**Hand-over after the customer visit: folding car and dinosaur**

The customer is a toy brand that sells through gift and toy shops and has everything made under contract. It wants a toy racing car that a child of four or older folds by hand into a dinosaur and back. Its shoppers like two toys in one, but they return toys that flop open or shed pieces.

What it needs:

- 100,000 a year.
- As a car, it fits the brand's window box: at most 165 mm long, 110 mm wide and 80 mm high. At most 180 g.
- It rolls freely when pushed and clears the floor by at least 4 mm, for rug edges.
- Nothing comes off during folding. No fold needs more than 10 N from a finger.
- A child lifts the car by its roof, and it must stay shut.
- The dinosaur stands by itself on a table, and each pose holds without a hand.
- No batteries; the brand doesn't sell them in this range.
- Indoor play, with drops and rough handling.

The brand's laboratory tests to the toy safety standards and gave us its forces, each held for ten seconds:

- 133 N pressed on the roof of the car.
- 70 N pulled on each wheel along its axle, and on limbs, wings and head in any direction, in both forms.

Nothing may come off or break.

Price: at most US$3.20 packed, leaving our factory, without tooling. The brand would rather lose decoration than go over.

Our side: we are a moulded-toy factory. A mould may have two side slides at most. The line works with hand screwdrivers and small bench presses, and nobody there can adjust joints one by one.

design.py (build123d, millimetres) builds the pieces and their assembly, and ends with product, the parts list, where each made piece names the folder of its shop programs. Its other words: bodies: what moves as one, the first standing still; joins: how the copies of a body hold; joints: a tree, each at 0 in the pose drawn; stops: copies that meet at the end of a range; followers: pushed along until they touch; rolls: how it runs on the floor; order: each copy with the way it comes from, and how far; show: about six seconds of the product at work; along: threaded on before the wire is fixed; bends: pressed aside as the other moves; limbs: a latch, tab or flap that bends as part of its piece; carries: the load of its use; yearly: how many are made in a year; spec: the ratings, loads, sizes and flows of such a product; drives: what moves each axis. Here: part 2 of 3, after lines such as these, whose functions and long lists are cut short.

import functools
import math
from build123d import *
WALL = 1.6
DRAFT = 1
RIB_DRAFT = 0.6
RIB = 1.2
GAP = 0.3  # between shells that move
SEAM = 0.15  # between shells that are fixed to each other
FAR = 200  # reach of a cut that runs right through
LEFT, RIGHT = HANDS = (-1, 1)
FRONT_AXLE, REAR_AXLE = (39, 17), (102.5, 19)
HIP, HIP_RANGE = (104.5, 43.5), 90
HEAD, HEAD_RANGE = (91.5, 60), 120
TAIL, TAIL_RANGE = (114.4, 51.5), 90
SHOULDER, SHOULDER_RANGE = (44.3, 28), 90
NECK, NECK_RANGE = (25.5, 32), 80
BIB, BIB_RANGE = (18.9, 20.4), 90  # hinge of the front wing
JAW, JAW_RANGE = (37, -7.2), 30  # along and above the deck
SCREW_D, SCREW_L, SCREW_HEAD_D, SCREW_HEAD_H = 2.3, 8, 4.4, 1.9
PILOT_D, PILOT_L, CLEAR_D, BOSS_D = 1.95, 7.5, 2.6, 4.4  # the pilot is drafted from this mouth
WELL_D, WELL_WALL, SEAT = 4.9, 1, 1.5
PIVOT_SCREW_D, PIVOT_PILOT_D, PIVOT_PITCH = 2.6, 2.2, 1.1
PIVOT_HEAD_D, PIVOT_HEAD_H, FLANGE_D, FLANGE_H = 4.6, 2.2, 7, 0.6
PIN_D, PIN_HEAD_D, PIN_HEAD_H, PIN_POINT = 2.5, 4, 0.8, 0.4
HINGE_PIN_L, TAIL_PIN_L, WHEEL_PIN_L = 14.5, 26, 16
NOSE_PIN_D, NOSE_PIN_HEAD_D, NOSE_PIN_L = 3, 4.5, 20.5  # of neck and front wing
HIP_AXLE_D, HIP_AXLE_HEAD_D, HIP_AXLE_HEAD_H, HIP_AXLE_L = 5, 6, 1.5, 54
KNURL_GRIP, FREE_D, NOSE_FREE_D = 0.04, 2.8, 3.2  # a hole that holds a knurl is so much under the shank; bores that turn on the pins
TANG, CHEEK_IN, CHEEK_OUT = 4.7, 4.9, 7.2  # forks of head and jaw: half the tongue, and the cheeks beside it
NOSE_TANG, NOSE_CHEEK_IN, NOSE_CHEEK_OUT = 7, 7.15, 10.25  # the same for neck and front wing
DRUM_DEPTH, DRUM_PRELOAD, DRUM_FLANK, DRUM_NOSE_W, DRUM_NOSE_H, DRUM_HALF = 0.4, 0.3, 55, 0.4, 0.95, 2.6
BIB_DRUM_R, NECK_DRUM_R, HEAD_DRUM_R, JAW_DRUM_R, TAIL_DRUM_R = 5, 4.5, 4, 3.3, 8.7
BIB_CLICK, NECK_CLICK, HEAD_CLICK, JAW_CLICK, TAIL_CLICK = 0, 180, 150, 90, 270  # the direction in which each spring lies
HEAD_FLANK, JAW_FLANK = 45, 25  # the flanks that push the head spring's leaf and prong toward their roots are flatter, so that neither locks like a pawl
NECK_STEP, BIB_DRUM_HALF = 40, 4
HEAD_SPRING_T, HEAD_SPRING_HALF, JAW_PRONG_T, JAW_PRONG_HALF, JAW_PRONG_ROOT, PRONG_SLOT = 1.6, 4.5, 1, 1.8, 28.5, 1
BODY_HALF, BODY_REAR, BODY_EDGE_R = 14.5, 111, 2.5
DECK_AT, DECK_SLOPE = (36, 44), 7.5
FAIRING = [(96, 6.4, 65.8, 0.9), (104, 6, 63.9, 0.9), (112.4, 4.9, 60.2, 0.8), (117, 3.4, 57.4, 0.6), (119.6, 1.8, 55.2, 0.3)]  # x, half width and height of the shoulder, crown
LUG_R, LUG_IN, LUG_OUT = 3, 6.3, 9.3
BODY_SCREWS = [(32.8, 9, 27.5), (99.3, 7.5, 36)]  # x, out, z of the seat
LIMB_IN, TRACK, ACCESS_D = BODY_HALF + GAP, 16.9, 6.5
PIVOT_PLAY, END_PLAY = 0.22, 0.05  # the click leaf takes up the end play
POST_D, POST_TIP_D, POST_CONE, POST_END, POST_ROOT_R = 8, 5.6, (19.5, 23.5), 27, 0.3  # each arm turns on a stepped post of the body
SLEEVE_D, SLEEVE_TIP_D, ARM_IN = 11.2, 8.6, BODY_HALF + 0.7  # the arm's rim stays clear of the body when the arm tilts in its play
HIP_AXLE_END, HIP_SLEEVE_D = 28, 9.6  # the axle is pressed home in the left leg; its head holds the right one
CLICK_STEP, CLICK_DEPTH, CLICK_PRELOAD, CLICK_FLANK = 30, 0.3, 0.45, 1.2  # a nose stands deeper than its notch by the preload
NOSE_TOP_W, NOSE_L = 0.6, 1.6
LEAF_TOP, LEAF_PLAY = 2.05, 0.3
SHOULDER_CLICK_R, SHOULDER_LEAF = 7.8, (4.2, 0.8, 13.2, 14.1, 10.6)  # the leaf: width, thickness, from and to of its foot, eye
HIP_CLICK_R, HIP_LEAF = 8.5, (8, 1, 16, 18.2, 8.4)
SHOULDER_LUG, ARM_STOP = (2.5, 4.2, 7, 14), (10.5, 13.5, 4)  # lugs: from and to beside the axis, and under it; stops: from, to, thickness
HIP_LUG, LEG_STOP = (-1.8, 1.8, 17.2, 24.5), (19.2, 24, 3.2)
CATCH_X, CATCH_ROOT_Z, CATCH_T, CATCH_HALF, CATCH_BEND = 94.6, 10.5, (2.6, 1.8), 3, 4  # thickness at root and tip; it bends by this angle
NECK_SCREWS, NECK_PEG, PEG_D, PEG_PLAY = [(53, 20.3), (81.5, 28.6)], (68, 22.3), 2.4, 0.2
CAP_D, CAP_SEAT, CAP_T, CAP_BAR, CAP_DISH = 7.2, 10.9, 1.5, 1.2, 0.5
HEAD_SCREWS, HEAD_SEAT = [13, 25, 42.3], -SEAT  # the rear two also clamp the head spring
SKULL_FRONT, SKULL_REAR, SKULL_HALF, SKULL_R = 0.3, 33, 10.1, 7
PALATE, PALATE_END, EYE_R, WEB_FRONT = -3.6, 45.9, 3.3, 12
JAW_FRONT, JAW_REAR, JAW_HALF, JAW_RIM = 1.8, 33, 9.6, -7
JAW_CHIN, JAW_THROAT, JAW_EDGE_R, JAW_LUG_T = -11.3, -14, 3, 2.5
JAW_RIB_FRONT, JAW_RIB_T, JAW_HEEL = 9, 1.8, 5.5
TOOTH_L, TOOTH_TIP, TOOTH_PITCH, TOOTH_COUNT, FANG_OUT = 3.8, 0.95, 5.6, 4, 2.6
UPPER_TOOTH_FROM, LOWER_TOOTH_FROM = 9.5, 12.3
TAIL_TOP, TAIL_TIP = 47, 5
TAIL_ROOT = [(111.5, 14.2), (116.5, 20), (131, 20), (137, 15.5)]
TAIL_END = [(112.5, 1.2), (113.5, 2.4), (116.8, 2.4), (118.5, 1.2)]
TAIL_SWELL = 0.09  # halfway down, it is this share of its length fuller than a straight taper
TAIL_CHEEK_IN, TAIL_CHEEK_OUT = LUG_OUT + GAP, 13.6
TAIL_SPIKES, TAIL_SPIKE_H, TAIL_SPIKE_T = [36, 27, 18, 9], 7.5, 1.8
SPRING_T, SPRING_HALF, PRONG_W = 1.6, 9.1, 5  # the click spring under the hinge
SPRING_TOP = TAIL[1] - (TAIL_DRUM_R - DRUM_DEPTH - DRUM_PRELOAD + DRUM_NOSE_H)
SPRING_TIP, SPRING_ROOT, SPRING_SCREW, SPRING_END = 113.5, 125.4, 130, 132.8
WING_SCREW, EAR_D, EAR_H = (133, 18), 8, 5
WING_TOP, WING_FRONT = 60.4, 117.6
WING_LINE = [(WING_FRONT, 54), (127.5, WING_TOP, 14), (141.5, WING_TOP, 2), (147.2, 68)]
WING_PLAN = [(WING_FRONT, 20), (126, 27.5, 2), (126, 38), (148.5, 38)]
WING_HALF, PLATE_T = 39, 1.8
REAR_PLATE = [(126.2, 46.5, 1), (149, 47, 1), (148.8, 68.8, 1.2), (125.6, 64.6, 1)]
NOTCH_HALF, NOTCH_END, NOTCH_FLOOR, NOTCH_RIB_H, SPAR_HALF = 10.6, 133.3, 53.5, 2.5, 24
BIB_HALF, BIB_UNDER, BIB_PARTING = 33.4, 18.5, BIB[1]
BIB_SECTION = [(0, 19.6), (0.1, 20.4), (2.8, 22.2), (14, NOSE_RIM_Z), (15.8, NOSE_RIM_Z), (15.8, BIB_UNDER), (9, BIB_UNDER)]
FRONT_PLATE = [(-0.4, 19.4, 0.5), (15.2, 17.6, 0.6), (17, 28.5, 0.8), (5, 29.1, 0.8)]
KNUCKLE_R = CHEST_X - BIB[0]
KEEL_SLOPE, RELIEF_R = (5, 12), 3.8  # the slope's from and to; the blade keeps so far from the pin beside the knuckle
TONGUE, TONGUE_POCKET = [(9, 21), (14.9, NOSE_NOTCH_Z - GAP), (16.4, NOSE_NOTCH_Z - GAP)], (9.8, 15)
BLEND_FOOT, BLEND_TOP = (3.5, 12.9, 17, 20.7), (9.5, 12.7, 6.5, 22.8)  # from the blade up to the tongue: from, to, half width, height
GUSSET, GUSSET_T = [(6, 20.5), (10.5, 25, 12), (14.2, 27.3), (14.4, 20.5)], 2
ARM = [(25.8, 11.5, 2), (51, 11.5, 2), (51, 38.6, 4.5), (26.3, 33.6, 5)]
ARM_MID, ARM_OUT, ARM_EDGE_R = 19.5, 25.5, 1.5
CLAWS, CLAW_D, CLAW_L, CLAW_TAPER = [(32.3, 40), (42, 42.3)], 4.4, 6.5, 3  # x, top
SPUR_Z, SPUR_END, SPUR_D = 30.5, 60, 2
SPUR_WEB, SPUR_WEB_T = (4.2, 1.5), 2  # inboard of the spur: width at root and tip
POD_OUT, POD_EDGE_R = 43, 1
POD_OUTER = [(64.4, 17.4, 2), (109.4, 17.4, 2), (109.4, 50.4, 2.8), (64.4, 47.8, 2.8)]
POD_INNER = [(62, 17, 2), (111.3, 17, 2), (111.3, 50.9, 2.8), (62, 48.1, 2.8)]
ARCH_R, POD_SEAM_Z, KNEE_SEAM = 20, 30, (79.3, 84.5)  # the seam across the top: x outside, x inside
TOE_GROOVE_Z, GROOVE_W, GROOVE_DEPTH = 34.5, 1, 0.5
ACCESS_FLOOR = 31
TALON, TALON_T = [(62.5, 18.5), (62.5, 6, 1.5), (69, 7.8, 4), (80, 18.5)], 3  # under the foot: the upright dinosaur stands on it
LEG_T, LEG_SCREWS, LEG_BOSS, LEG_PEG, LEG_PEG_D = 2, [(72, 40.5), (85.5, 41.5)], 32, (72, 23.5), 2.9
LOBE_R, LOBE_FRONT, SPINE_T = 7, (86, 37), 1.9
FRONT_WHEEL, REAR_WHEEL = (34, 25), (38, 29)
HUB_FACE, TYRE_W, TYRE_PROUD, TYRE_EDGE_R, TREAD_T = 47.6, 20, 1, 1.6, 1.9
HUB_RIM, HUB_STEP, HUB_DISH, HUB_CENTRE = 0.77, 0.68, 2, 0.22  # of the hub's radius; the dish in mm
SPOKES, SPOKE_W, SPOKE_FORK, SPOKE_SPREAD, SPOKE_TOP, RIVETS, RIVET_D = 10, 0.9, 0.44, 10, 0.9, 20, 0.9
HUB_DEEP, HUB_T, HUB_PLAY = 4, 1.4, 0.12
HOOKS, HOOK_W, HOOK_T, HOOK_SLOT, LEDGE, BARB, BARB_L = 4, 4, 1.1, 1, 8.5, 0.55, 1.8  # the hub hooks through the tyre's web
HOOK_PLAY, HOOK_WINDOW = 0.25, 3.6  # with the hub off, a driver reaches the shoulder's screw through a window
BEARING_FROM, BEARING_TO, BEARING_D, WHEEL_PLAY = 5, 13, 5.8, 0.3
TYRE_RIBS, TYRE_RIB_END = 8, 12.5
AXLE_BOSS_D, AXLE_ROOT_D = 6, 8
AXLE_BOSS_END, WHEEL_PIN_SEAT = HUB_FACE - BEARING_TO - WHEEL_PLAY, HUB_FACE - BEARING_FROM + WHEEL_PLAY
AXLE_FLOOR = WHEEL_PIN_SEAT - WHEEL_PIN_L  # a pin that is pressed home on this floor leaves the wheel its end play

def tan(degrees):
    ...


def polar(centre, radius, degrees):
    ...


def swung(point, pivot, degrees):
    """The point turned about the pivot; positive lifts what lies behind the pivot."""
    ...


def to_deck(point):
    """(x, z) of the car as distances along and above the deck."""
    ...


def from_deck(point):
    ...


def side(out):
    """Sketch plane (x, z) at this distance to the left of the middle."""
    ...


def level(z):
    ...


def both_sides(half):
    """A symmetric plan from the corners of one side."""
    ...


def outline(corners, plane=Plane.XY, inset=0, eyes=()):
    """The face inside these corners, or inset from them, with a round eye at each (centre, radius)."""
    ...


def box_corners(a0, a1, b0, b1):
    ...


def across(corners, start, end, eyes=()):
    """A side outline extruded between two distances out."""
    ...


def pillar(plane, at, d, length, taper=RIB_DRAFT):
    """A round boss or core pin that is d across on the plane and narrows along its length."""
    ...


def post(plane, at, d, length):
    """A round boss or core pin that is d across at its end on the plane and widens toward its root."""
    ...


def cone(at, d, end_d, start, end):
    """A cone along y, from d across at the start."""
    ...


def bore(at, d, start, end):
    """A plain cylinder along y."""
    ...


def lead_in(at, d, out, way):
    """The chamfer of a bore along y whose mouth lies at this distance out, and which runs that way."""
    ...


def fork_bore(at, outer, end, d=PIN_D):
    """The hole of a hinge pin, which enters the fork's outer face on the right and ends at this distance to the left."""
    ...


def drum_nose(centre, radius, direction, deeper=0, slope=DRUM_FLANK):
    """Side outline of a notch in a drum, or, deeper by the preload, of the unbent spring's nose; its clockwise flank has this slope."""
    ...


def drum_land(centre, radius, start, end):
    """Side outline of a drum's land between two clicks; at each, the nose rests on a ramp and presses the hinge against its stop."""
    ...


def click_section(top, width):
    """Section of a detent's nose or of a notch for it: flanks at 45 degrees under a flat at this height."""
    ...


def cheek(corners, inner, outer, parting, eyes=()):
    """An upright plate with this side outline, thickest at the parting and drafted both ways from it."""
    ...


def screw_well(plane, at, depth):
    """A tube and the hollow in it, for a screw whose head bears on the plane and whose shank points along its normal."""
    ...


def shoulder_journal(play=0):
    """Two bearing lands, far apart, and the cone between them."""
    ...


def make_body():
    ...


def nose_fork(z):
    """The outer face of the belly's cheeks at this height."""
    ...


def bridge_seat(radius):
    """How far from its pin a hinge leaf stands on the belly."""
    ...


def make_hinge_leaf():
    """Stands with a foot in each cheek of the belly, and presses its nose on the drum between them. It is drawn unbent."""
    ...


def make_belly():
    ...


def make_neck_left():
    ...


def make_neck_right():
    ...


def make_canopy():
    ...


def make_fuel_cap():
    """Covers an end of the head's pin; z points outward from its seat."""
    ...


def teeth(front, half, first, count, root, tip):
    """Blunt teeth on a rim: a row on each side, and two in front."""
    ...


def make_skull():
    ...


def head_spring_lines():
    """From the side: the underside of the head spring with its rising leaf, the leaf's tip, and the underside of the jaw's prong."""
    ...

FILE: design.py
def make_head_spring():
    """Clamped between skull and canopy. Its leaf clicks on the neck's eye, its prong on the jaw's knuckle. It is drawn unbent."""
    (front, knee), tip, prong = head_spring_lines()
    inner = (knee[0] - HEAD_SPRING_T * tan((HEAD_CLICK - 90) / 2), HEAD_SPRING_T, 0.8)
    plan = [(front[0], HEAD_SPRING_HALF, 2), (tip[1][0] - 2.5, HEAD_SPRING_HALF), (tip[0][0] + 2, DRUM_HALF - 1.2)]
    slot = JAW_PRONG_HALF + PRONG_SLOT
    with BuildPart() as spring:
        add(across([front, (*knee, 2), *tip, inner, (front[0], HEAD_SPRING_T)], -FAR, FAR))
        add(across(drum_nose(to_deck(HEAD), HEAD_DRUM_R, HEAD_CLICK, DRUM_PRELOAD, HEAD_FLANK), -FAR, FAR))
        extrude(outline(both_sides(plan)), amount=FAR, mode=Mode.INTERSECT)
        extrude(outline(box_corners(JAW_PRONG_ROOT, prong[-1][0] + PRONG_SLOT, -slot, slot)), amount=HEAD_SPRING_T, mode=Mode.SUBTRACT)
        back = [(x, z + JAW_PRONG_T * 1.1) for x, z in reversed(prong[2:])]
        add(across([*prong, *back, (JAW_PRONG_ROOT, HEAD_SPRING_T)], -JAW_PRONG_HALF, JAW_PRONG_HALF))
        nose = across(drum_nose(JAW, JAW_DRUM_R, JAW_CLICK, DRUM_PRELOAD, JAW_FLANK), -JAW_PRONG_HALF, JAW_PRONG_HALF)
        add(split(nose, Plane.YZ.offset(prong[-1][0]), Keep.BOTTOM, mode=Mode.PRIVATE))
        with Locations(*[(x, 0, HEAD_SPRING_T) for x in HEAD_SCREWS[1:]]):
            Hole(CLEAR_D / 2)
    return spring.part


def jaw_body(inset=0):
    plan = both_sides([(JAW_FRONT, JAW_HALF, SKULL_R - 0.4), (JAW_REAR, JAW_HALF, JAW_EDGE_R + 0.5)])
    chin = Plane((JAW_FRONT, 0, JAW_CHIN), z_dir=((JAW_CHIN - JAW_THROAT) / (JAW_REAR - JAW_FRONT), 0, 1))
    with BuildPart() as solid:
        extrude(outline(plan, level(JAW_RIM), inset), amount=-9, taper=2)
        split(bisect_by=chin.offset(inset))
        fillet(solid.faces().sort_by(Axis.Z)[0].edges(), JAW_EDGE_R - inset)
    return solid.part


def make_jaw():
    heel = [swung((JAW[0] + along, PALATE), JAW, -JAW_RANGE) for along in (JAW_HEEL, 1)]
    top, wall = JAW[1] + JAW_DRUM_R, JAW_REAR - WALL
    lug = [(wall + 0.2, JAW_RIM), (wall - 1.4, JAW_THROAT + 0.6), (JAW[0] + 4.5, JAW[1] - EYE_R - 0.8, 5), (heel[0][0] + 0.1, JAW_RIM), *heel,
           (JAW[0] + 1, top), (wall + 0.3, top)]
    rib = [(JAW_RIB_FRONT, JAW_THROAT), (JAW_RIB_FRONT, JAW_CHIN + 0.6), (wall - 3, top - 0.1, 3), (wall + 1, top - 0.1), (wall + 1, JAW_THROAT)]
    middle = TANG - JAW_LUG_T / 2
    with BuildPart() as jaw:
        add(jaw_body())
        add([cheek(lug, TANG - JAW_LUG_T, TANG, JAW_RIM), cheek(lug, -TANG, JAW_LUG_T - TANG, JAW_RIM)])
        add(jaw_body(WALL), mode=Mode.SUBTRACT)
        # each lug runs on through the mouth as a rib
        within = jaw_body(WALL / 2) + across(box_corners(0, FAR, JAW_RIM, 0), -FAR, FAR)
        add([cheek(rib, hand * middle - JAW_RIB_T / 2, hand * middle + JAW_RIB_T / 2, JAW_THROAT) & within for hand in HANDS])
        # the lower teeth close on the palate
        add(teeth(JAW_FRONT, JAW_HALF, LOWER_TOOTH_FROM, TOOTH_COUNT - 1, JAW_RIM, PALATE))
        # the knuckle is the drum of its two clicks
        drum = bore(JAW, 2 * JAW_DRUM_R - 0.02, -middle, middle)
        add(drum - [across(drum_nose(JAW, JAW_DRUM_R, JAW_CLICK - turn, slope=JAW_FLANK), -FAR, FAR) for turn in (0, JAW_RANGE)])
        add(bore(JAW, FREE_D, -FAR, FAR), mode=Mode.SUBTRACT)
    return jaw.part


# ---- Tail and wings
def tail_plan(z):
    """Corners of one side of the tail at this height."""
    share = (TAIL_TOP - z) / (TAIL_TOP - TAIL_TIP)
    share -= 4 * TAIL_SWELL * share * (1 - share)
    return [(a[0] + (b[0] - a[0]) * share, a[1] + (b[1] - a[1]) * share) for a, b in zip(TAIL_ROOT, TAIL_END)]


@functools.cache
def tail_body(inset=0):
    """The tail, or the hollow behind a wall of this thickness, which ends short of the tip."""
    end = TAIL_TIP + 2.2 * inset
    with BuildPart() as solid:
        loft([outline(both_sides(tail_plan(z)), level(z), inset) for z in (TAIL_TOP, (TAIL_TOP + end) / 2, end)])
        if not inset:
            fillet(solid.faces().sort_by(Axis.Z)[0].edges(), 0.8)
    return solid.part


def lug_slots():
    """The body's lugs pass through the tail's front wall here."""
    with BuildPart() as slots:
        with BuildSketch(level(TAIL[1] - TAIL_DRUM_R - 2 * GAP)):
            with Locations(*[(BODY_REAR + 1.5, hand * (LUG_IN + LUG_OUT - 0.3) / 2) for hand in HANDS]):
                Rectangle(4, LUG_OUT - LUG_IN + 0.3)
        extrude(amount=TAIL_DRUM_R, taper=-DRAFT)
    return slots.part


def make_tail():
    with BuildPart() as tail:
        add(tail_body())
        # saw-tooth spines along its back
        for z in TAIL_SPIKES:
            top = z + TAIL_SPIKE_H
            foot, back = tail_plan(z)[-1][0], tail_plan(top)[-1][0]
            spine = [(foot - 1, z + 0.6), (back - 0.25, z - 1.4, 0.5), (back - 0.1, top), (back - 1.2, top)]
            add(cheek(spine, -TAIL_SPIKE_T / 2, TAIL_SPIKE_T / 2, top))
        ears = [(WING_SCREW[0], hand * WING_SCREW[1]) for hand in HANDS]
        add([tail_body(WALL * 1.05), lug_slots()], mode=Mode.SUBTRACT)
        # hinge cheeks, which run down to the side walls as ribs
        front, rear, top = TAIL[0] - LUG_R + 0.3, TAIL[0] + LUG_R, TAIL[1] + LUG_R
        plate = [(front, 20), (rear + 0.4, 20), (rear, top, LUG_R - 0.2), (front + 0.1, top, LUG_R - 0.2)]
        inside = [tail_body(WALL / 2), across(box_corners(0, FAR, TAIL_TOP, FAR), -FAR, FAR)]
        for inner, outer in ((TAIL_CHEEK_IN - 0.2, TAIL_CHEEK_OUT + 0.2), (-TAIL_CHEEK_OUT - 0.2, 0.2 - TAIL_CHEEK_IN)):
            add([cheek(plate, inner, outer, 33) & room for room in inside])
        add(fork_bore(TAIL, TAIL_CHEEK_OUT + 0.05, TAIL_PIN_L - TAIL_CHEEK_OUT + GAP), mode=Mode.SUBTRACT)  # blind on the left
        # a cross rib and a boss carry the click spring
        seat = level(SPRING_TOP - SPRING_T)
        rib = extrude(outline(box_corners(SPRING_ROOT, SPRING_ROOT + 1, -WING_SCREW[1] - 3, WING_SCREW[1] + 3), seat), amount=-TAIL_TOP, taper=-RIB_DRAFT, mode=Mode.PRIVATE)
        add([rib & tail_body(WALL / 2), post(seat, (SPRING_SCREW, 0), BOSS_D, -25) & tail_body(WALL / 2)])
        add(pillar(seat, (SPRING_SCREW, 0), PILOT_D, -PILOT_L), mode=Mode.SUBTRACT)
        for at in ears:
            add(pillar(level(TAIL_TOP), at, EAR_D, -EAR_H, taper=DRAFT))
            add(post(level(TAIL_TOP), at, EAR_D - 0.4, -12) & tail_body(WALL / 2))
            add(screw_well(level(TAIL_TOP - SEAT), at, 20)[1], mode=Mode.SUBTRACT)
    return tail.part


def make_tail_spring():
    """Screwed into the tail; two prongs press their noses on the drums of the body's lugs. It is drawn unbent."""
    slot = SPRING_HALF - PRONG_W
    plan = [(SPRING_ROOT, slot, 2), (SPRING_TIP, slot), (SPRING_TIP, SPRING_HALF), (SPRING_END, SPRING_HALF, 2)]
    nose = drum_nose(TAIL, TAIL_DRUM_R, TAIL_CLICK, DRUM_PRELOAD)
    with BuildPart() as spring:
        extrude(outline(both_sides(plan), level(SPRING_TOP)), amount=-SPRING_T)
        for hand in HANDS:
            add(across([(max(x, SPRING_TIP), z) for x, z in nose], hand * (LUG_IN - 0.6), hand * SPRING_HALF))
        with Locations((SPRING_SCREW, 0, SPRING_TOP)):
            Hole(CLEAR_D / 2)
    return spring.part


def under_wing(drop):
    """Side outline of all that lies so far below the rear wing's upper face."""
    line = [(x + drop * lean, z - drop * fall, *r) for (x, z, *r), (lean, fall) in zip(WING_LINE, ((0, 1.2), (0.3, 1), (0.5, 1), (0.8, 0.6)))]
    return [(100, line[0][1]), *line, (170, line[-1][1]), (170, 20), (100, 20)]


def notch(z, height):
    """The recess of the rear wing that takes the fairing when the tail is out, from this height up or down."""
    with BuildPart() as recess:
        extrude(outline(box_corners(100, NOTCH_END, -NOTCH_HALF, NOTCH_HALF), level(z)), amount=height, taper=-RIB_DRAFT)
    return recess.part


def end_plate(corners, outer, thickness, under, up_from, down_from):
    """The left end plate of a wing; its inner face is drafted upward above the outline under, and downward within it."""
    below = across(under, -FAR, FAR)
    with BuildPart() as plate:
        add(across(corners, outer - thickness, outer))
        for z, way in ((up_from, 1), (down_from, -1)):
            wedge = [(thickness - outer, z), (thickness - outer - 30 * tan(RIB_DRAFT), z + way * 30), (0, z + way * 30), (0, z)]
            cut = extrude(outline(wedge, Plane.YZ), amount=FAR, both=True, mode=Mode.PRIVATE)
            add(cut - below if way > 0 else cut & below, mode=Mode.SUBTRACT)
    return plate.part


def make_rear_wing():
    ridge = FAIRING[2][2] + FAIRING[2][3]
    floor_front = TAIL[0] + ridge - TAIL[1]  # this edge lands on the fairing when the tail is out
    below = across(under_wing(WALL / 2), -FAR, FAR)
    with BuildPart() as wing:
        # the blade, with its flap
        add(across(under_wing(0), -FAR, FAR))
        add(across(under_wing(WALL), -FAR, FAR), mode=Mode.SUBTRACT)
        extrude(outline(both_sides(WING_PLAN)), amount=FAR, mode=Mode.INTERSECT)
        # the walls that stand on the tail and leave a pocket on each side
        wall = WALL + 0.2
        frame = [(WING_FRONT, WING_PLAN[0][1]), (WING_FRONT + wall, WING_PLAN[0][1]), (WING_FRONT + wall, NOTCH_HALF + wall),
                 (NOTCH_END, NOTCH_HALF + wall), (NOTCH_END, SPAR_HALF), (NOTCH_END + wall, SPAR_HALF)]
        walls = extrude(outline(both_sides(frame), level(WING_TOP)), amount=TAIL_TOP - WING_TOP, taper=RIB_DRAFT, mode=Mode.PRIVATE)
        add(walls & below)
        add([notch(NOTCH_FLOOR, 10), notch(NOTCH_FLOOR - WALL, -10)], mode=Mode.SUBTRACT)
        add(across(box_corners(100, floor_front, NOTCH_FLOOR - WALL, NOTCH_FLOOR), -NOTCH_HALF, NOTCH_HALF), mode=Mode.SUBTRACT)
        add(across(box_corners(floor_front, floor_front + RIB, NOTCH_FLOOR - WALL - NOTCH_RIB_H, NOTCH_FLOOR - WALL), -NOTCH_HALF - 0.5, NOTCH_HALF + 0.5))
        with BuildPart(mode=Mode.PRIVATE) as left:
            add(end_plate(REAR_PLATE, WING_HALF, PLATE_T, under_wing(WALL / 2), WING_TOP - 3, WING_LINE[-1][1]))
            # a tab reaches inside the tail's rim, a screw draws the boss down
            tab = box_corners(WING_FRONT + 0.3, WING_FRONT + WALL, 2.4 - WING_PLAN[0][1], -TAIL_CHEEK_OUT - 0.8)
            extrude(outline(tab, level(TAIL_TOP)), amount=-2, taper=2)
            boss = (WING_SCREW[0], -WING_SCREW[1])
            add(post(level(TAIL_TOP), boss, BOSS_D + 0.2, WING_TOP - TAIL_TOP - WALL / 2))
        add([left.part, mirror(left.part, Plane.XZ, mode=Mode.PRIVATE)])
        add([pillar(level(TAIL_TOP), (WING_SCREW[0], hand * WING_SCREW[1]), PILOT_D, WING_TOP - WALL - TAIL_TOP) for hand in HANDS], mode=Mode.SUBTRACT)
    return wing.part


def tongue_pockets():
    """The tongue is cored from below, on each side of the gusset."""
    (x0, z0), (x1, z1), _ = TONGUE
    roof = [(x, z0 + (z1 - z0) * (x - x0) / (x1 - x0) - 1.3 * WALL) for x in TONGUE_POCKET]
    with BuildPart() as pockets:
        for hand in HANDS:
            plan = box_corners(*TONGUE_POCKET, hand * GUSSET_T / 2, hand * (NOSE_TANG - 2))
            extrude(outline(plan, level(BIB[1] - KNUCKLE_R - 1)), amount=10, dir=(0, 0, 1), taper=DRAFT)
        add(across([*roof, (roof[1][0], 0), (roof[0][0], 0)], -FAR, FAR), mode=Mode.INTERSECT)
    return pockets.part


def make_front_wing():
    with BuildPart() as wing:
        add(across(BIB_SECTION, 1 - BIB_HALF, BIB_HALF - 1))
        plate = end_plate(FRONT_PLATE, BIB_HALF, WALL, box_corners(-10, 30, 0, BIB_PARTING), BIB_PARTING, BIB_PARTING)
        add([plate, mirror(plate, Plane.XZ, mode=Mode.PRIVATE)])
        loft([outline(box_corners(start, end, -half, half), level(z)) for start, end, half, z in (BLEND_FOOT, BLEND_TOP)])
        # the blade's rear edge clears the belly's cheeks
        relief = both_sides([(BIB[0] - RELIEF_R, NOSE_CHEEK_OUT + 1, 0.8), (BIB[0], NOSE_CHEEK_OUT + 1)])
        extrude(outline(relief), amount=FAR, mode=Mode.SUBTRACT)
        # a deep tongue, as wide as the nose's notch, ends in the knuckle
        under = BIB[1] - KNUCKLE_R
        tongue = [(KEEL_SLOPE[0], BIB_UNDER + 0.8), (KEEL_SLOPE[1], under), (BIB[0], under), polar(BIB, KNUCKLE_R, 60), *reversed(TONGUE)]
        add(cheek(tongue, -NOSE_TANG, NOSE_TANG, BIB_PARTING, [(BIB, KNUCKLE_R)]))
        add(cheek(GUSSET, -GUSSET_T / 2, GUSSET_T / 2, BIB_PARTING))
        add(tongue_pockets(), mode=Mode.SUBTRACT)
        # the drum of its two clicks
        land = drum_land(BIB, BIB_DRUM_R, BIB_CLICK - BIB_RANGE, BIB_CLICK)
        add(cheek(land, -BIB_DRUM_HALF, BIB_DRUM_HALF, BIB_PARTING) & bore(BIB, 2 * BIB_DRUM_R, -FAR, FAR))
        add(bore(BIB, NOSE_FREE_D, -NOSE_TANG - 1, NOSE_TANG + 1), mode=Mode.SUBTRACT)
    return wing.part


# ---- Limbs
def click_leaf(pivot_d, click_r, sizes):
    """A leaf whose eye lies round a pivot. It stands on the body with a heel and a foot, and between them presses a nose
    into the limb's notches; z points outward from the body. It is drawn unbent."""
    width, thickness, foot, end, eye = sizes
    heel = pivot_d / 2 + LEAF_PLAY
    blade = [(eye / 2, 0), (eye / 2, -1.2), (width / 2, 0.5 - click_r), (width / 2, -end)]
    with BuildPart() as leaf:
        with BuildSketch(level(LEAF_TOP)) as plan:
            Circle(eye / 2)
            add(outline([*blade, *[(-x, y) for x, y in reversed(blade)]]))
            Circle((pivot_d + LEAF_PLAY) / 2, mode=Mode.SUBTRACT)
        extrude(amount=-thickness)
        with BuildSketch():
            add(plan.sketch_local)
            with Locations((0, heel)):
                Rectangle(eye + 1, foot + heel, align=(Align.CENTER, Align.MAX), mode=Mode.SUBTRACT)
        extrude(amount=LEAF_TOP)
        nose = click_section(TRACK - BODY_HALF + CLICK_DEPTH + CLICK_PRELOAD, NOSE_TOP_W)
        extrude(outline(nose, Plane.XZ.offset(click_r)), amount=NOSE_L / 2, both=True)
    return leaf.part


def make_shoulder_leaf():
    """Its foot is guided between the shoulder's two lugs."""
    guide = SHOULDER_LUG[0] - LEAF_PLAY / 2
    with BuildPart() as leaf:
        add(click_leaf(POST_D, SHOULDER_CLICK_R, SHOULDER_LEAF))
        extrude(outline(box_corners(-guide, guide, -SHOULDER_LEAF[3], -SHOULDER_LEAF[2])), amount=LEAF_TOP)
    return leaf.part


def make_hip_leaf():
    """Its foot is forked round the hip's lug."""
    fork = HIP_LUG[1] + LEAF_PLAY / 2
    with BuildPart() as leaf:
        add(click_leaf(HIP_AXLE_D, HIP_CLICK_R, HIP_LEAF))
        extrude(outline(box_corners(-fork, fork, -FAR, LEAF_PLAY - HIP_LUG[2])), amount=LEAF_TOP, mode=Mode.SUBTRACT)
    return leaf.part


def click_notches(at, radius):
    """The notches of a limb's track, one for each click."""
    with BuildPart() as cuts:
        for click in range(0, HIP_RANGE + 1, CLICK_STEP):
            way = polar((0, 0), 1, 270 - click)
            x, z = polar(at, radius, 270 - click)
            plane = Plane((x, 0, z), x_dir=(-way[1], 0, way[0]), z_dir=(way[0], 0, way[1]))
            extrude(outline(click_section(TRACK + CLICK_DEPTH, NOSE_TOP_W), plane), amount=NOSE_L / 2 + 0.4, both=True)
    return cuts.part


def axle_bore(at):
    """The blind hole that holds the knurl of a wheel pin."""
    return bore(at, PIN_D - KNURL_GRIP, AXLE_FLOOR, AXLE_BOSS_END) + lead_in(at, PIN_D - KNURL_GRIP, AXLE_BOSS_END, -1)


def limb_stops(at, lug, sizes):
    """Side outlines of the two ribs that meet the body's lug at the ends of a limb's swing."""
    start, end, thickness = sizes
    rear = box_corners(at[0] + lug[1], at[0] + lug[1] + thickness, at[1] - end, at[1] - start)
    top = box_corners(at[0] - end, at[0] - start, at[1] + lug[1], at[1] + lug[1] + thickness)
    return rear, top


def arm_room(wall):
    with BuildPart() as room:
        extrude(outline(ARM, side(LIMB_IN), wall - 0.1), amount=ARM_OUT - wall - LIMB_IN, taper=RIB_DRAFT)
    return room.part


def make_arm_left():
    lever = math.degrees(math.atan2(SHOULDER[1] - FRONT_AXLE[1], SHOULDER[0] - FRONT_AXLE[0]))
    with BuildPart() as arm:
        extrude(outline(ARM, side(ARM_MID)), amount=ARM_OUT - ARM_MID, taper=DRAFT)
        fillet(arm.faces().sort_by(Axis.Y)[0].edges(), ARM_EDGE_R)
        extrude(outline(ARM, side(ARM_MID)), amount=ARM_IN - ARM_MID, taper=RIB_DRAFT)
        # two claws, and the elbow spur with its web
        for x, top in CLAWS:
            add(pillar(level(top - CLAW_L), (x, -ARM_MID), CLAW_D, CLAW_L, taper=CLAW_TAPER))
            fillet(arm.faces().sort_by_distance((x, -ARM_MID, top))[0].edges(), 0.6)
        add(pillar(Plane.YZ.offset(ARM[1][0] - 1), (-ARM_MID, SPUR_Z), SPUR_D + 0.2, SPUR_END - ARM[1][0] + 1))
        fillet(arm.faces().sort_by(Axis.X)[-1].edges(), 0.5)
        root, tip = ARM[1][0] - 1, SPUR_END - 0.5
        web = [(root, -ARM_MID), (tip, -ARM_MID), (tip, SPUR_WEB[1] - ARM_MID, 0.8), (ARM[1][0], SPUR_WEB[0] - ARM_MID), (root, SPUR_WEB[0] - ARM_MID)]
        blade = outline(box_corners(root, SPUR_END, SPUR_Z - SPUR_WEB_T / 2, SPUR_Z + SPUR_WEB_T / 2), side(ARM_MID))
        add(extrude(blade, amount=-SPUR_WEB[0], taper=RIB_DRAFT, mode=Mode.PRIVATE) & extrude(outline(web), amount=FAR, mode=Mode.PRIVATE))
        add(arm_room(WALL), mode=Mode.SUBTRACT)
        # sleeve, a rib in line with the wheel's pin, click track and stops
        with BuildPart(mode=Mode.PRIVATE) as inside:
            with BuildSketch(side(ARM_OUT)):
                with BuildLine():
                    track = CenterArc(SHOULDER, SHOULDER_CLICK_R, 270 - SHOULDER_RANGE - CLICK_STEP / 2, SHOULDER_RANGE + CLICK_STEP)
                SlotArc(track, WALL)
                with Locations(SHOULDER):
                    Circle(SLEEVE_D / 2)
                    Rectangle(8, SLEEVE_D - 1.4, align=(Align.MIN, Align.CENTER))
            extrude(amount=TRACK - ARM_OUT, taper=DRAFT)
            with BuildSketch(side(ARM_OUT)):
                with Locations(SHOULDER):
                    Rectangle(50, WALL, rotation=lever)
            extrude(amount=TRACK + 2 * CLICK_DEPTH - ARM_OUT, taper=RIB_DRAFT)
            for stop in limb_stops(SHOULDER, SHOULDER_LUG, ARM_STOP):
                extrude(outline(stop, side(ARM_OUT), -(ARM_OUT - ARM_IN - 1) * tan(RIB_DRAFT)), amount=ARM_IN - ARM_OUT, taper=RIB_DRAFT)
        add(inside.part & arm_room(WALL / 2))
        # outside, behind the tyre: the sleeve's end, the wheel's boss and a web between them
        sleeve_end = POST_END - END_PLAY
        add([post(side(sleeve_end), SHOULDER, SLEEVE_TIP_D, ARM_OUT - sleeve_end - 0.5), cone(FRONT_AXLE, AXLE_ROOT_D, AXLE_BOSS_D, ARM_OUT - 0.5, AXLE_BOSS_END)])
        web = [polar(at, WALL, lever + way * 90) for at, way in ((FRONT_AXLE, 1), (FRONT_AXLE, -1), (SHOULDER, -1), (SHOULDER, 1))]
        add(across(web, ARM_OUT - 0.5, sleeve_end))
        add([shoulder_journal(PIVOT_PLAY), lead_in(SHOULDER, POST_D + PIVOT_PLAY - 0.3, TRACK, 1)], mode=Mode.SUBTRACT)
        add(bore(SHOULDER, SHOULDER_LEAF[4] + 2 * GAP, BODY_HALF, TRACK), mode=Mode.SUBTRACT)
        add(click_notches(SHOULDER, SHOULDER_CLICK_R), mode=Mode.SUBTRACT)
        add(axle_bore(FRONT_AXLE), mode=Mode.SUBTRACT)
    return arm.part


def make_arm_right():
    return mirror(make_arm_left(), Plane.XZ)


def pod_outline(out, inset=0):
    """The pod's side outline at this distance out, without its wheel arch."""
    share = (POD_OUT - out) / (POD_OUT - LIMB_IN)
    return outline([(*[a + (b - a) * share for a, b in zip(p, q)],) for p, q in zip(POD_OUTER, POD_INNER)], side(out), inset)


def arch(grow=0, start=LIMB_IN - 1):
    """The room of the rear wheel."""
    return pillar(side(POD_OUT + 1), REAR_AXLE, 2 * (ARCH_R + grow), start - POD_OUT - 1, taper=RIB_DRAFT)


@functools.cache
def pod(wall=0):
    """The side pod, or the hollow behind a wall of this thickness."""
    with BuildPart() as solid:
        loft([pod_outline(LIMB_IN - bool(wall), wall), pod_outline(POD_OUT - wall, wall)], ruled=True)
        if not wall:
            fillet(solid.faces().sort_by(Axis.Y)[0].edges(), POD_EDGE_R)
        add(arch(wall * 0.9, TRACK + LEG_T) if wall else arch(), mode=Mode.SUBTRACT)
    return solid.part


def foot_zone(grow=0):
    """The foot's share of the pod: all below the long seam, and the toe box ahead of the seam across the top."""
    plate = POD_OUT - WALL
    with BuildPart() as zone:
        toe_box = [(0, -plate), (KNEE_SEAM[0] + grow, -plate), (KNEE_SEAM[1] + grow, -LIMB_IN), (KNEE_SEAM[1] + grow, 0), (0, 0)]
        extrude(outline(toe_box), amount=FAR)
        extrude(outline([(0, 0), (-50, 0), (-50, POD_SEAM_Z + grow - 0.1), (0, POD_SEAM_Z + grow + 0.5)], Plane.YZ), amount=FAR)
    return zone.part


def arch_gap():
    """Where the leg's ribs and sleeve pass through the wheel arch."""
    with BuildPart() as gap:
        corners = box_corners(REAR_AXLE[0] - 3.4, HIP[0] + 4.6, REAR_AXLE[1], HIP[1])
        extrude(outline(corners, side(LIMB_IN)), amount=HIP_AXLE_END + GAP - LIMB_IN, taper=RIB_DRAFT)
    return gap.part

def make_thigh_left():
    with BuildPart() as thigh:
        add(pod())
        add(pod(WALL), mode=Mode.SUBTRACT)
        add(foot_zone(SEAM), mode=Mode.SUBTRACT)
        # the well through which the hip axle is pressed
        reach = ACCESS_D / 2 + RIB
        corner = [(HIP[0] - reach, HIP[1] - 8), (HIP[0] + 9, HIP[1] - 8), (HIP[0] + 9, HIP[1] + 9), (HIP[0] - reach + 2, HIP[1] + 9), (HIP[0] - reach, HIP[1] + 1, 4)]
        add(extrude(outline(corner, side(POD_OUT)), amount=ACCESS_FLOOR - POD_OUT, taper=RIB_DRAFT, mode=Mode.PRIVATE) & pod(WALL / 2))
        add(pillar(side(POD_OUT), HIP, ACCESS_D + 0.1, ACCESS_FLOOR - POD_OUT - 1), mode=Mode.SUBTRACT)
        add(arch_gap(), mode=Mode.SUBTRACT)
        for at in LEG_SCREWS:
            add(post(side(LEG_BOSS), at, BOSS_D, POD_OUT - WALL / 2 - LEG_BOSS))
            add(pillar(side(LEG_BOSS), at, PILOT_D, POD_OUT - WALL - LEG_BOSS), mode=Mode.SUBTRACT)
    return thigh.part


def make_thigh_right():
    return mirror(make_thigh_left(), Plane.XZ)


def foot_room(wall):
    """The hollow of the foot: its floor steps down under the thigh's plate."""
    with BuildPart() as room:
        add(pod(wall))
        add(across(box_corners(0, FAR, POD_SEAM_Z - wall, FAR), POD_OUT - WALL - wall, FAR), mode=Mode.SUBTRACT)
    return room.part


def make_foot_left():
    with BuildPart() as foot:
        add(pod())
        add(foot_zone(-SEAM), mode=Mode.INTERSECT)
        extrude(outline(TALON, side(LIMB_IN)), amount=TALON_T, taper=DRAFT)
        add(foot_room(WALL), mode=Mode.SUBTRACT)
        # the shadow line round the toe box, and the groove across the sole
        line = across(box_corners(0, FAR, POD_SEAM_Z + 0.5, FAR), POD_OUT - WALL - GROOVE_DEPTH, FAR)
        add(line - extrude(pod_outline(POD_OUT, GROOVE_DEPTH - 0.1), amount=-5, mode=Mode.PRIVATE), mode=Mode.SUBTRACT)
        groove = [(0, -POD_OUT), (POD_OUTER[0][0] + GROOVE_DEPTH, -POD_OUT), (POD_INNER[0][0] + GROOVE_DEPTH, -LIMB_IN), (0, -LIMB_IN)]
        extrude(outline(groove, level(TOE_GROOVE_Z)), amount=GROOVE_W / 2, both=True, mode=Mode.SUBTRACT)
        # a boss of the thigh and a peg of the leg hold it
        add(bore(LEG_SCREWS[0], BOSS_D + 0.5, LEG_BOSS, POD_OUT), mode=Mode.SUBTRACT)
        add(post(side(TRACK + LEG_T), LEG_PEG, BOSS_D + 0.8, POD_OUT - WALL / 2 - TRACK - LEG_T))
        add(pillar(side(TRACK + LEG_T), LEG_PEG, LEG_PEG_D + PEG_PLAY, 20), mode=Mode.SUBTRACT)
    return foot.part


def make_foot_right():
    return mirror(make_foot_left(), Plane.XZ)


def leg_shell():
    """The left pod's inner shell, which carries the rear wheel, before the hip's bore is cut."""
    face = TRACK + LEG_T
    with BuildPart() as leg:
        extrude(pod_outline(face, WALL + 0.1), amount=-LEG_T)
        add(bore(REAR_AXLE, 2 * ARCH_R, 0, face), mode=Mode.SUBTRACT)
        rear, low = REAR_AXLE[0] + LOBE_R, REAR_AXLE[1] - LOBE_R
        add(across([LOBE_FRONT, (REAR_AXLE[0] - 4.4, low, LOBE_R - 0.5), (rear, low, LOBE_R - 0.5), (rear - GAP, HIP[1]), (LOBE_FRONT[0], HIP[1])], TRACK, face))
        # stops
        plate = leg.faces().sort_by(Axis.Y)[-1]
        stops = [across(stop, LIMB_IN, TRACK) for stop in limb_stops(HIP, HIP_LUG, LEG_STOP)]
        add([stop & extrude(plate, amount=TRACK - LIMB_IN, mode=Mode.PRIVATE) for stop in stops])
        # the hip's sleeve; two ribs tie it to the wheel's boss, a third to the screw wells
        sleeve_end = HIP_AXLE_END - END_PLAY
        add(pillar(side(face), HIP, HIP_SLEEVE_D, sleeve_end - face, taper=4))
        add(post(side(AXLE_BOSS_END), REAR_AXLE, AXLE_BOSS_D, face - AXLE_BOSS_END))
        for offset_x in (-2, 2):
            rib = [(end[0] + offset_x + way * SPINE_T / 2, end[1] + rise) for end, rise, way in ((REAR_AXLE, 0.6, -1), (REAR_AXLE, 0.6, 1), (HIP, -2.6, 1), (HIP, -2.6, -1))]
            extrude(outline(rib, side(face)), amount=sleeve_end - face, taper=RIB_DRAFT)
        line = [*LEG_SCREWS, HIP]
        stay = [*[(x, z - SPINE_T / 2) for x, z in line], *[(x, z + SPINE_T / 2) for x, z in reversed(line)]]
        extrude(outline(stay, side(face)), amount=sleeve_end - face, taper=DRAFT)
        add(click_notches(HIP, HIP_CLICK_R), mode=Mode.SUBTRACT)
        add(axle_bore(REAR_AXLE), mode=Mode.SUBTRACT)
        add(pillar(side(TRACK), REAR_AXLE, AXLE_BOSS_D - 2.8, AXLE_FLOOR - WALL - TRACK), mode=Mode.SUBTRACT)
        for at in LEG_SCREWS:
            tube, holes = screw_well(side(LEG_BOSS - SEAT), at, LEG_BOSS - SEAT - TRACK)
            add(tube)
            add(holes, mode=Mode.SUBTRACT)
        add(pillar(side(face), LEG_PEG, LEG_PEG_D, 3, taper=2))
    return leg.part


def make_leg_left():
    """Its blind bore grips the knurl of the hip axle, and its floor sets the play of both legs."""
    d, floor = HIP_AXLE_D - 2 * KNURL_GRIP, HIP_AXLE_L - HIP_AXLE_END
    with BuildPart() as leg:
        add(leg_shell())
        add([post(side(floor), HIP, d, TRACK - floor), lead_in(HIP, HIP_AXLE_D, TRACK, 1)], mode=Mode.SUBTRACT)
    return leg.part


def make_leg_right():
    """It turns on the hip axle, under the head."""
    d, end = HIP_AXLE_D + PIVOT_PLAY, HIP_AXLE_END - END_PLAY
    with BuildPart() as leg:
        add(leg_shell())
        add([post(side(end), HIP, d, TRACK - end), lead_in(HIP, d, TRACK, 1)], mode=Mode.SUBTRACT)
        mirror(about=Plane.XZ, mode=Mode.REPLACE)
    return leg.part


# ---- Wheels: z points outward from the hub's face
def tyre(d, hub_d):
    r, seat, inner = d / 2, hub_d / 2 + HUB_PLAY, TYRE_PROUD - TYRE_W
    lean, web, wall = TYRE_W * tan(RIB_DRAFT), -HUB_DEEP - TREAD_T, TYRE_PROUD - TREAD_T - 1
    section = [(r, inner, 0.5), (r - lean, TYRE_PROUD, TYRE_EDGE_R), (seat + 0.55, TYRE_PROUD, 1), (seat + 0.05, -0.2), (seat, -HUB_DEEP),
               (PIN_HEAD_D / 2 + 0.6, -HUB_DEEP), (PIN_HEAD_D / 2 + 0.5, -BEARING_FROM), (FREE_D / 2 - 0.03, -BEARING_FROM), (FREE_D / 2 + 0.05, -BEARING_TO),
               (BEARING_D / 2, -BEARING_TO), (BEARING_D / 2 + 0.1, web - 1.2), (BEARING_D / 2 + 1.3, web), (seat, web), (seat + 0.04, -LEDGE),
               (seat + RIB - 0.05, -LEDGE), (seat + RIB + 0.15, wall), (r - TREAD_T, wall), (r - TREAD_T + lean, inner, 0.4)]
    with BuildPart() as wheel:
        # ribs tie the bearing to the tread
        with BuildSketch(level(-WALL)):
            with PolarLocations(BEARING_D / 2 - 0.6, TYRE_RIBS, 180 / TYRE_RIBS):
                Rectangle(r - BEARING_D / 2 - 0.3, RIB + 0.1, align=(Align.MIN, Align.CENTER))
        extrude(amount=WALL - TYRE_RIB_END, taper=RIB_DRAFT)
        with Locations((0, 0, web + TREAD_T / 4)):
            Cylinder(seat + RIB / 2, TYRE_W, align=(Align.CENTER, Align.CENTER, Align.MIN), mode=Mode.SUBTRACT)
        revolve(outline(section, Plane.XZ), Axis.Z)
        # windows for the hub's hooks
        with BuildSketch(level(-HUB_DEEP)):
            with PolarLocations(seat, HOOKS, 180 / HOOKS):
                Rectangle(2 * HOOK_WINDOW, HOOK_W + 0.6)
            Circle(seat, mode=Mode.INTERSECT)
        extrude(amount=-TREAD_T, mode=Mode.SUBTRACT)
    return wheel.part


def hub(d):
    r = d / 2
    rim, step, centre, floor, catch = r * HUB_RIM, r * HUB_STEP, r * HUB_CENTRE, -HUB_DISH - HUB_T, -LEDGE - HOOK_PLAY
    section = [(0, -0.7), (centre * 0.5, -0.7, 0.3), (centre * 0.55, -1.2), (centre * 0.7, -1.2), (centre * 0.73, -0.3), (centre, -0.3, 0.25), (centre + 0.1, -HUB_DISH),
               (step - 0.1, -HUB_DISH), (step, -SPOKE_TOP + 0.1), (rim - 0.4, -SPOKE_TOP + 0.1), (rim, 0), (r - 0.05, 0, 0.3),
               (r + 0.05, catch), (r + BARB, catch), (r + BARB, catch - 0.4), (r - 0.1, catch - BARB_L), (r - HOOK_T + 0.1, catch - BARB_L),
               (r - HOOK_T, -WALL), (rim + 0.6, -WALL), (rim, floor), (0, floor)]
    with BuildPart() as disc:
        revolve(outline(section, Plane.XZ), Axis.Z)
        # of the skirt, four hooks keep their length; a slot frees each side of them
        with BuildSketch(level(-WALL)):
            with PolarLocations(r, HOOKS, 180 / HOOKS):
                with GridLocations(0, HOOK_W + HOOK_SLOT, 1, 2):
                    Rectangle(2 * HOOK_T + 1, HOOK_SLOT)
        extrude(amount=-LEDGE - BARB_L, taper=-RIB_DRAFT, mode=Mode.SUBTRACT)
        with BuildSketch(level(-HUB_DEEP)):
            Circle(r + 1)
            with PolarLocations(r, HOOKS, 180 / HOOKS):
                Rectangle(2 * HOOK_T + 2, HOOK_W + HOOK_SLOT, mode=Mode.SUBTRACT)
        extrude(amount=-LEDGE, mode=Mode.SUBTRACT)
        # forked spokes in relief
        fork = (r * SPOKE_FORK, 0)
        with BuildSketch() as spoke:
            for start, end in (((centre - 0.3, 0), fork), *[(fork, polar((0, 0), step + 0.2, way * SPOKE_SPREAD)) for way in (1, -1)]):
                run = Vector(end) - Vector(start)
                with Locations(Vector(start) + run / 2):
                    Rectangle(run.length + 0.3, SPOKE_W, rotation=math.degrees(math.atan2(run.Y, run.X)))
        with BuildSketch(level(-HUB_DISH)) as spokes:
            with PolarLocations(0, SPOKES):
                add(spoke.sketch)
        disc.pending_faces.clear()
        extrude(spokes.sketch, amount=HUB_DISH - SPOKE_TOP)
        # rivet dimples round the rim
        with PolarLocations((r + rim) / 2, RIVETS):
            Cone(RIVET_D / 2 - 0.2, RIVET_D / 2, 0.25, align=(Align.CENTER, Align.CENTER, Align.MAX), mode=Mode.SUBTRACT)
    return disc.part


def make_front_tyre():
    return tyre(*FRONT_WHEEL)


def make_rear_tyre():
    return tyre(*REAR_WHEEL)


def make_front_hub():
    return hub(FRONT_WHEEL[1])


def make_rear_hub():
    return hub(REAR_WHEEL[1])


# ---- Pins and screws: the head bears on z = 0, the shank points to -z
def pin(length, d=PIN_D, head_d=PIN_HEAD_D, head_h=PIN_HEAD_H):
    section = [(0, head_h), (head_d / 2, head_h, 0.35), (head_d / 2, 0), (d / 2, 0), (d / 2, PIN_POINT - length), (d / 2 - 0.25, -length), (0, -length)]
    with BuildPart() as rivet:
        revolve(outline(section, Plane.XZ), Axis.Z)
    return rivet.part


def make_nose_pin():
    return pin(NOSE_PIN_L, NOSE_PIN_D, NOSE_PIN_HEAD_D)


def make_hip_axle():
    return pin(HIP_AXLE_L, HIP_AXLE_D, HIP_AXLE_HEAD_D, HIP_AXLE_HEAD_H)


def make_hinge_pin():
    return pin(HINGE_PIN_L)


def make_tail_pin():
    return pin(TAIL_PIN_L)


def make_wheel_pin():
    return pin(WHEEL_PIN_L)


def tapping_screw(d, head):
    """A pointed screw under this head section, with a cross recess."""
    section = [*head, (d / 2, 0), (d / 2, 0.8 * d - SCREW_L), (d / 10, -SCREW_L), (0, -SCREW_L)]
    with BuildPart() as screw:
        revolve(outline(section, Plane.XZ), Axis.Z)
        with BuildSketch(level(head[0][1])):
            Rectangle(d, d / 4)
            Rectangle(d / 4, d)
        extrude(amount=-d / 2, mode=Mode.SUBTRACT)
    return screw.part


def make_screw():
    return tapping_screw(SCREW_D, [(0, SCREW_HEAD_H), (SCREW_HEAD_D / 3, SCREW_HEAD_H), (SCREW_HEAD_D / 2, 1.1), (SCREW_HEAD_D / 2, 0)])


def make_pivot_screw():
    return tapping_screw(PIVOT_SCREW_D, [(0, PIVOT_HEAD_H), (PIVOT_HEAD_D / 2, PIVOT_HEAD_H, 0.9), (PIVOT_HEAD_D / 2, FLANGE_H), (FLANGE_D / 2, FLANGE_H), (FLANGE_D / 2, 0)])


# ---- Places
ON_DECK = Location((DECK_AT[0], 0, DECK_AT[1]), (0, -DECK_SLOPE, 0))
HEAD_DOWN = Location((0, 0, 0), (180, 0, 0))


def facing(hand, at, out):
    """On an axis, at this distance out on that side, with z toward that side and y up."""
    return Location(Plane((at[0], hand * out, at[1]), x_dir=(-hand, 0, 0), z_dir=(0, hand, 0)))


def on_drum(at, radius, direction):
    """The place of a hinge leaf, which lies in this direction from its pin."""
    (x, z), (dx, dz) = polar(at, bridge_seat(radius), direction), polar((0, 0), -1, direction)
    return Location(Plane((x, 0, z), x_dir=(0, 1, 0), z_dir=(dx, 0, dz)))


if __name__ == "__main__":
    screw, pivot_screw, hinge_pin, nose_pin, wheel_pin = make_screw(), make_pivot_screw(), make_hinge_pin(), make_nose_pin(), make_wheel_pin()
    shoulder_leaf, hip_leaf, hinge_leaf, fuel_cap = make_shoulder_leaf(), make_hip_leaf(), make_hinge_leaf(), make_fuel_cap()
    front_tyre, rear_tyre, front_hub, rear_hub = make_front_tyre(), make_rear_tyre(), make_front_hub(), make_rear_hub()
    assembly = Compound(children=[
        Location() * make_body(),  # Body-1
        Location() * make_belly(),  # Belly-1
        Location() * make_front_wing(),  # Front wing-1
        Location() * make_neck_left(),  # Neck left-1
        Location() * make_neck_right(),  # Neck right-1
        ON_DECK * make_canopy(),  # Canopy-1
        ON_DECK * make_skull(),  # Skull-1
        ON_DECK * make_head_spring(),  # Head spring-1
        ON_DECK * make_jaw(),  # Jaw-1
        *[facing(hand, HEAD, CAP_SEAT) * fuel_cap for hand in HANDS],  # Fuel cap
        Location() * make_tail(),  # Tail-1
        Location() * make_tail_spring(),  # Tail spring-1
        Location() * make_rear_wing(),  # Rear wing-1
        Location() * make_arm_left(),  # Arm left-1
        Location() * make_arm_right(),  # Arm right-1
        Location() * make_leg_left(),  # Leg left-1
        Location() * make_leg_right(),  # Leg right-1
        Location() * make_thigh_left(),  # Thigh left-1
        Location() * make_thigh_right(),  # Thigh right-1
        Location() * make_foot_left(),  # Foot left-1
        Location() * make_foot_right(),  # Foot right-1
        *[facing(hand, SHOULDER, BODY_HALF) * shoulder_leaf for hand in HANDS],  # Shoulder leaf
        *[facing(hand, HIP, BODY_HALF) * hip_leaf for hand in HANDS],  # Hip leaf
        on_drum(BIB, BIB_DRUM_R, BIB_CLICK) * hinge_leaf,  # Hinge leaf-1
        on_drum(NECK, NECK_DRUM_R, NECK_CLICK) * hinge_leaf,  # Hinge leaf-2
        facing(RIGHT, HIP, HIP_AXLE_END) * make_hip_axle(),  # Hip axle-1
        *[facing(hand, SHOULDER, POST_END) * pivot_screw for hand in HANDS],  # Pivot screw
        *[facing(hand, FRONT_AXLE, HUB_FACE) * front_tyre for hand in HANDS],  # Front tyre
        *[facing(hand, REAR_AXLE, HUB_FACE) * rear_tyre for hand in HANDS],  # Rear tyre
        *[facing(hand, FRONT_AXLE, HUB_FACE) * front_hub for hand in HANDS],  # Front hub
        *[facing(hand, REAR_AXLE, HUB_FACE) * rear_hub for hand in HANDS],  # Rear hub
        *[facing(hand, at, WHEEL_PIN_SEAT) * wheel_pin for at in (FRONT_AXLE, REAR_AXLE) for hand in HANDS],  # Wheel pin
        *[facing(RIGHT, at, nose_fork(at[1]) + 0.05) * nose_pin for at in (BIB, NECK)],  # Nose pin
        *[facing(RIGHT, at, CHEEK_OUT + 0.05) * hinge_pin for at in (HEAD, from_deck(JAW))],  # Hinge pin
        facing(RIGHT, TAIL, TAIL_CHEEK_OUT + 0.05) * make_tail_pin(),  # Tail pin-1
        *[Location((x, hand * out, seat)) * HEAD_DOWN * screw for x, out, seat in BODY_SCREWS for hand in HANDS],  # Screw
        *[facing(RIGHT, at, SEAT) * screw for at in NECK_SCREWS],  # Screw
        *[ON_DECK * Location((x, 0, HEAD_SEAT)) * HEAD_DOWN * screw for x in HEAD_SCREWS],  # Screw
        *[Location((WING_SCREW[0], hand * WING_SCREW[1], TAIL_TOP - SEAT)) * HEAD_DOWN * screw for hand in HANDS],  # Screw
        *[facing(-hand, at, SEAT - LEG_BOSS) * screw for hand in HANDS for at in LEG_SCREWS],  # Screw
        Location((SPRING_SCREW, 0, SPRING_TOP)) * screw,  # Screw-16
    ])


# ---- Product
def made(names, finish, material="ABS", **more):
    return {name: {"folder": name.lower().replace(" ", "_"), "material": material, "finish": finish, **more} for name in names}


def hinge(name, on, at, way, out=0, **more):
    return {"name": name, "type": "hinge", "on": on, "moves": name, "at": [at[0], out, at[1]], "axis": [0, way, 0], **more}


def put(copies, way=None, travel=None):
    return {"put": copies if isinstance(copies, list) else [copies], **({"from": list(way), "travel": travel} if way else {})}


def screws(first, last):
    return [f"Screw-{k}" for k in range(first, last + 1)]


RED, GREEN, SILVER = "#dc0a14 plastic", "#3f9e35 plastic", "#c9ccd0 paint"
UP, DOWN, FROM_LEFT, FROM_RIGHT = (0, 0, 1), (0, 0, -1), (0, LEFT, 0), (0, RIGHT, 0)
UNDER_DECK = (tan(DECK_SLOPE), 0, -1)
SIDES = [("left", LEFT, 1), ("right", RIGHT, 2)]  # name, hand, number of its copies
STEEL = "cold-heading steel C10C"
# The dinosaur stands in two ways, each on a click. Upright, it is reared by hand onto its talons and rear wheels,
# with the tail just off the floor; on all fours, it stands on its soles and front wheels.
UPRIGHT = {"left hip": 2 * CLICK_STEP, "right hip": 2 * CLICK_STEP, "left shoulder": SHOULDER_RANGE, "right shoulder": SHOULDER_RANGE, "head": 2 * CLICK_STEP}
ALL_FOURS = {"left hip": HIP_RANGE, "right hip": HIP_RANGE, "left shoulder": CLICK_STEP, "right shoulder": CLICK_STEP, "head": 3 * CLICK_STEP}

product = {
    "name": "Transforming race car",
    "yearly": 100000,
    "pieces": {
        **made(["Body", "Canopy", "Fuel cap", "Front wing", "Rear wing", "Tail"], RED),
        **made([f"{name} {s}" for name in ("Thigh", "Leg", "Foot") for s, _, _ in SIDES], RED),
        **made(["Belly", "Neck left", "Neck right", "Skull", "Jaw"], GREEN),
        **made(["Arm left", "Arm right", "Front hub", "Rear hub"], SILVER),
        **made(["Front tyre", "Rear tyre"], "black plastic", "PP"),
        **made(["Shoulder leaf", "Hip leaf", "Hinge leaf", "Head spring"], "white plastic", "acetal (POM)", flexible=True),
        **made(["Tail spring"], RED, "acetal (POM)", flexible=True),
        **made(["Nose pin", "Hinge pin", "Tail pin", "Wheel pin", "Hip axle"], "nickel", STEEL),
        "Screw": {"bought": "TAPPING 2.3x8"},
        "Pivot screw": {"bought": "flanged pan-head tapping screw 2.6 x 8", "material": "steel", "finish": "nickel",
                        "threads": [{"male": True, "d": PIVOT_SCREW_D, "pitch": -PIVOT_PITCH, "from": [0, 0, 0], "to": [0, 0, -SCREW_L]}]},
    },
    "bodies": {
        "core": ["Body-1", "Belly-1"],
        "front wing": ["Front wing-1"],
        "neck": ["Neck left-1", "Neck right-1", *screws(5, 6)],
        "head": ["Canopy-1", "Skull-1", "Head spring-1", "Fuel cap-1", "Fuel cap-2", "Hinge pin-1", "Hinge pin-2", *screws(7, 9)],
        "jaw": ["Jaw-1"],
        "tail": ["Tail-1", "Rear wing-1", "Tail pin-1", "Tail spring-1", "Screw-16", *screws(10, 11)],
        **{f"{s} shoulder": [f"Arm {s}-1", f"Wheel pin-{n}"] for s, _, n in SIDES},
        "left hip": ["Leg left-1", "Thigh left-1", "Foot left-1", "Wheel pin-3", *screws(12, 13), "Hip axle-1"],
        "right hip": ["Leg right-1", "Thigh right-1", "Foot right-1", "Wheel pin-4", *screws(14, 15)],
        **{f"{s} {end.lower()} wheel": [f"{end} tyre-{n}", f"{end} hub-{n}"] for end in ("Front", "Rear") for s, _, n in SIDES},
    },
    "joins": [
        # each pin grips by a rolled knurl, whose crests stand 0.2 over its diameter; it is drawn as a plain shank
        ["Nose pin-1", "Belly-1", "press"], ["Nose pin-2", "Belly-1", "press"],
        ["Hinge pin-1", "Skull-1", "press"], ["Hinge pin-2", "Skull-1", "press"], ["Tail pin-1", "Tail-1", "press"],
        ["Hip axle-1", "Leg left-1", "press"],
        ["Neck left-1", "Neck right-1", "glue"],  # solvent on the seam makes the two halves one tube; the screws clamp it
        *[[f"Fuel cap-{n}", "Canopy-1", "glue"] for _, _, n in SIDES],
        *[[f"Wheel pin-{n}", f"Arm {s}-1", "press"] for s, _, n in SIDES],
        *[[f"Wheel pin-{n + 2}", f"Leg {s}-1", "press"] for s, _, n in SIDES],
        *[[f"{end} hub-{n}", f"{end} tyre-{n}", "snap"] for end in ("Front", "Rear") for _, _, n in SIDES],
    ],
    "joints": [
        hinge("front wing", "core", BIB, -1, range=[0, BIB_RANGE], holds_by=["Hinge leaf-1", "Front wing-1"]),
        hinge("neck", "core", NECK, -1, range=[0, NECK_RANGE], holds_by=["Hinge leaf-2", "Neck left-1"]),
        hinge("head", "neck", HEAD, 1, range=[0, HEAD_RANGE], after={"neck": NECK_RANGE}, holds_by=["Head spring-1", "Neck left-1"]),
        hinge("jaw", "head", from_deck(JAW), -1, range=[0, JAW_RANGE], after={"neck": NECK_RANGE, "head": 3 * CLICK_STEP}, holds_by=["Head spring-1", "Jaw-1"]),
        hinge("tail", "core", TAIL, -1, range=[0, TAIL_RANGE], holds_by=["Tail spring-1", "Body-1"]),
        *[hinge(f"{s} hip", "core", HIP, -1, hand * TRACK, range=[0, HIP_RANGE], after={"tail": TAIL_RANGE}, lifted=True,
                holds_by=[f"Hip leaf-{n}", f"Leg {s}-1"]) for s, hand, n in SIDES],
        *[hinge(f"{s} shoulder", "core", SHOULDER, -1, hand * TRACK, range=[0, SHOULDER_RANGE], after={"tail": TAIL_RANGE, f"{s} hip": HIP_RANGE}, lifted=True,
                holds_by=[f"Shoulder leaf-{n}", f"Arm {s}-1"]) for s, hand, n in SIDES],
        *[hinge(f"{s} front wheel", f"{s} shoulder", FRONT_AXLE, -1, hand * (HUB_FACE - BEARING_FROM)) for s, hand, _ in SIDES],
        *[hinge(f"{s} rear wheel", f"{s} hip", REAR_AXLE, -1, hand * (HUB_FACE - BEARING_FROM)) for s, hand, _ in SIDES],
    ],
    "stops": [
        {"joint": "front wing", "at": 0, "between": ["Front wing-1", "Body-1"]},
        {"joint": "front wing", "at": BIB_RANGE, "between": ["Front wing-1", "Belly-1"]},
        {"joint": "neck", "at": 0, "between": ["Canopy-1", "Body-1"]},
        {"joint": "neck", "at": NECK_RANGE, "between": ["Neck left-1", "Body-1"]},
        {"joint": "head", "at": 0, "between": ["Skull-1", "Neck left-1"]},
        {"joint": "head", "at": HEAD_RANGE, "between": ["Canopy-1", "Neck left-1"]},
        *[{"joint": "jaw", "at": at, "between": ["Jaw-1", "Skull-1"]} for at in (0, JAW_RANGE)],
        {"joint": "tail", "at": 0, "between": ["Tail-1", "Belly-1"]},
        {"joint": "tail", "at": TAIL_RANGE, "between": ["Rear wing-1", "Body-1"]},
        *[{"joint": f"{s} hip", "at": at, "between": [f"Leg {s}-1", "Body-1"]} for s, _, _ in SIDES for at in (0, HIP_RANGE)],
        *[{"joint": f"{s} shoulder", "at": at, "between": [f"Arm {s}-1", "Body-1"]} for s, _, _ in SIDES for at in (0, SHOULDER_RANGE)],
    ],
    "limbs": [{"name": "canopy catch", "of": "Belly-1", "at": [CATCH_X + CATCH_T[0] / 2, 0, CATCH_ROOT_Z], "axis": [0, 1, 0], "range": [0, CATCH_BEND],
               "box": [[CATCH_X - 2, -CATCH_HALF - 0.2, CATCH_ROOT_Z + 1.5], [CATCH_X + CATCH_T[0] + 0.2, CATCH_HALF + 0.2, NECK[1] + 1]]}],
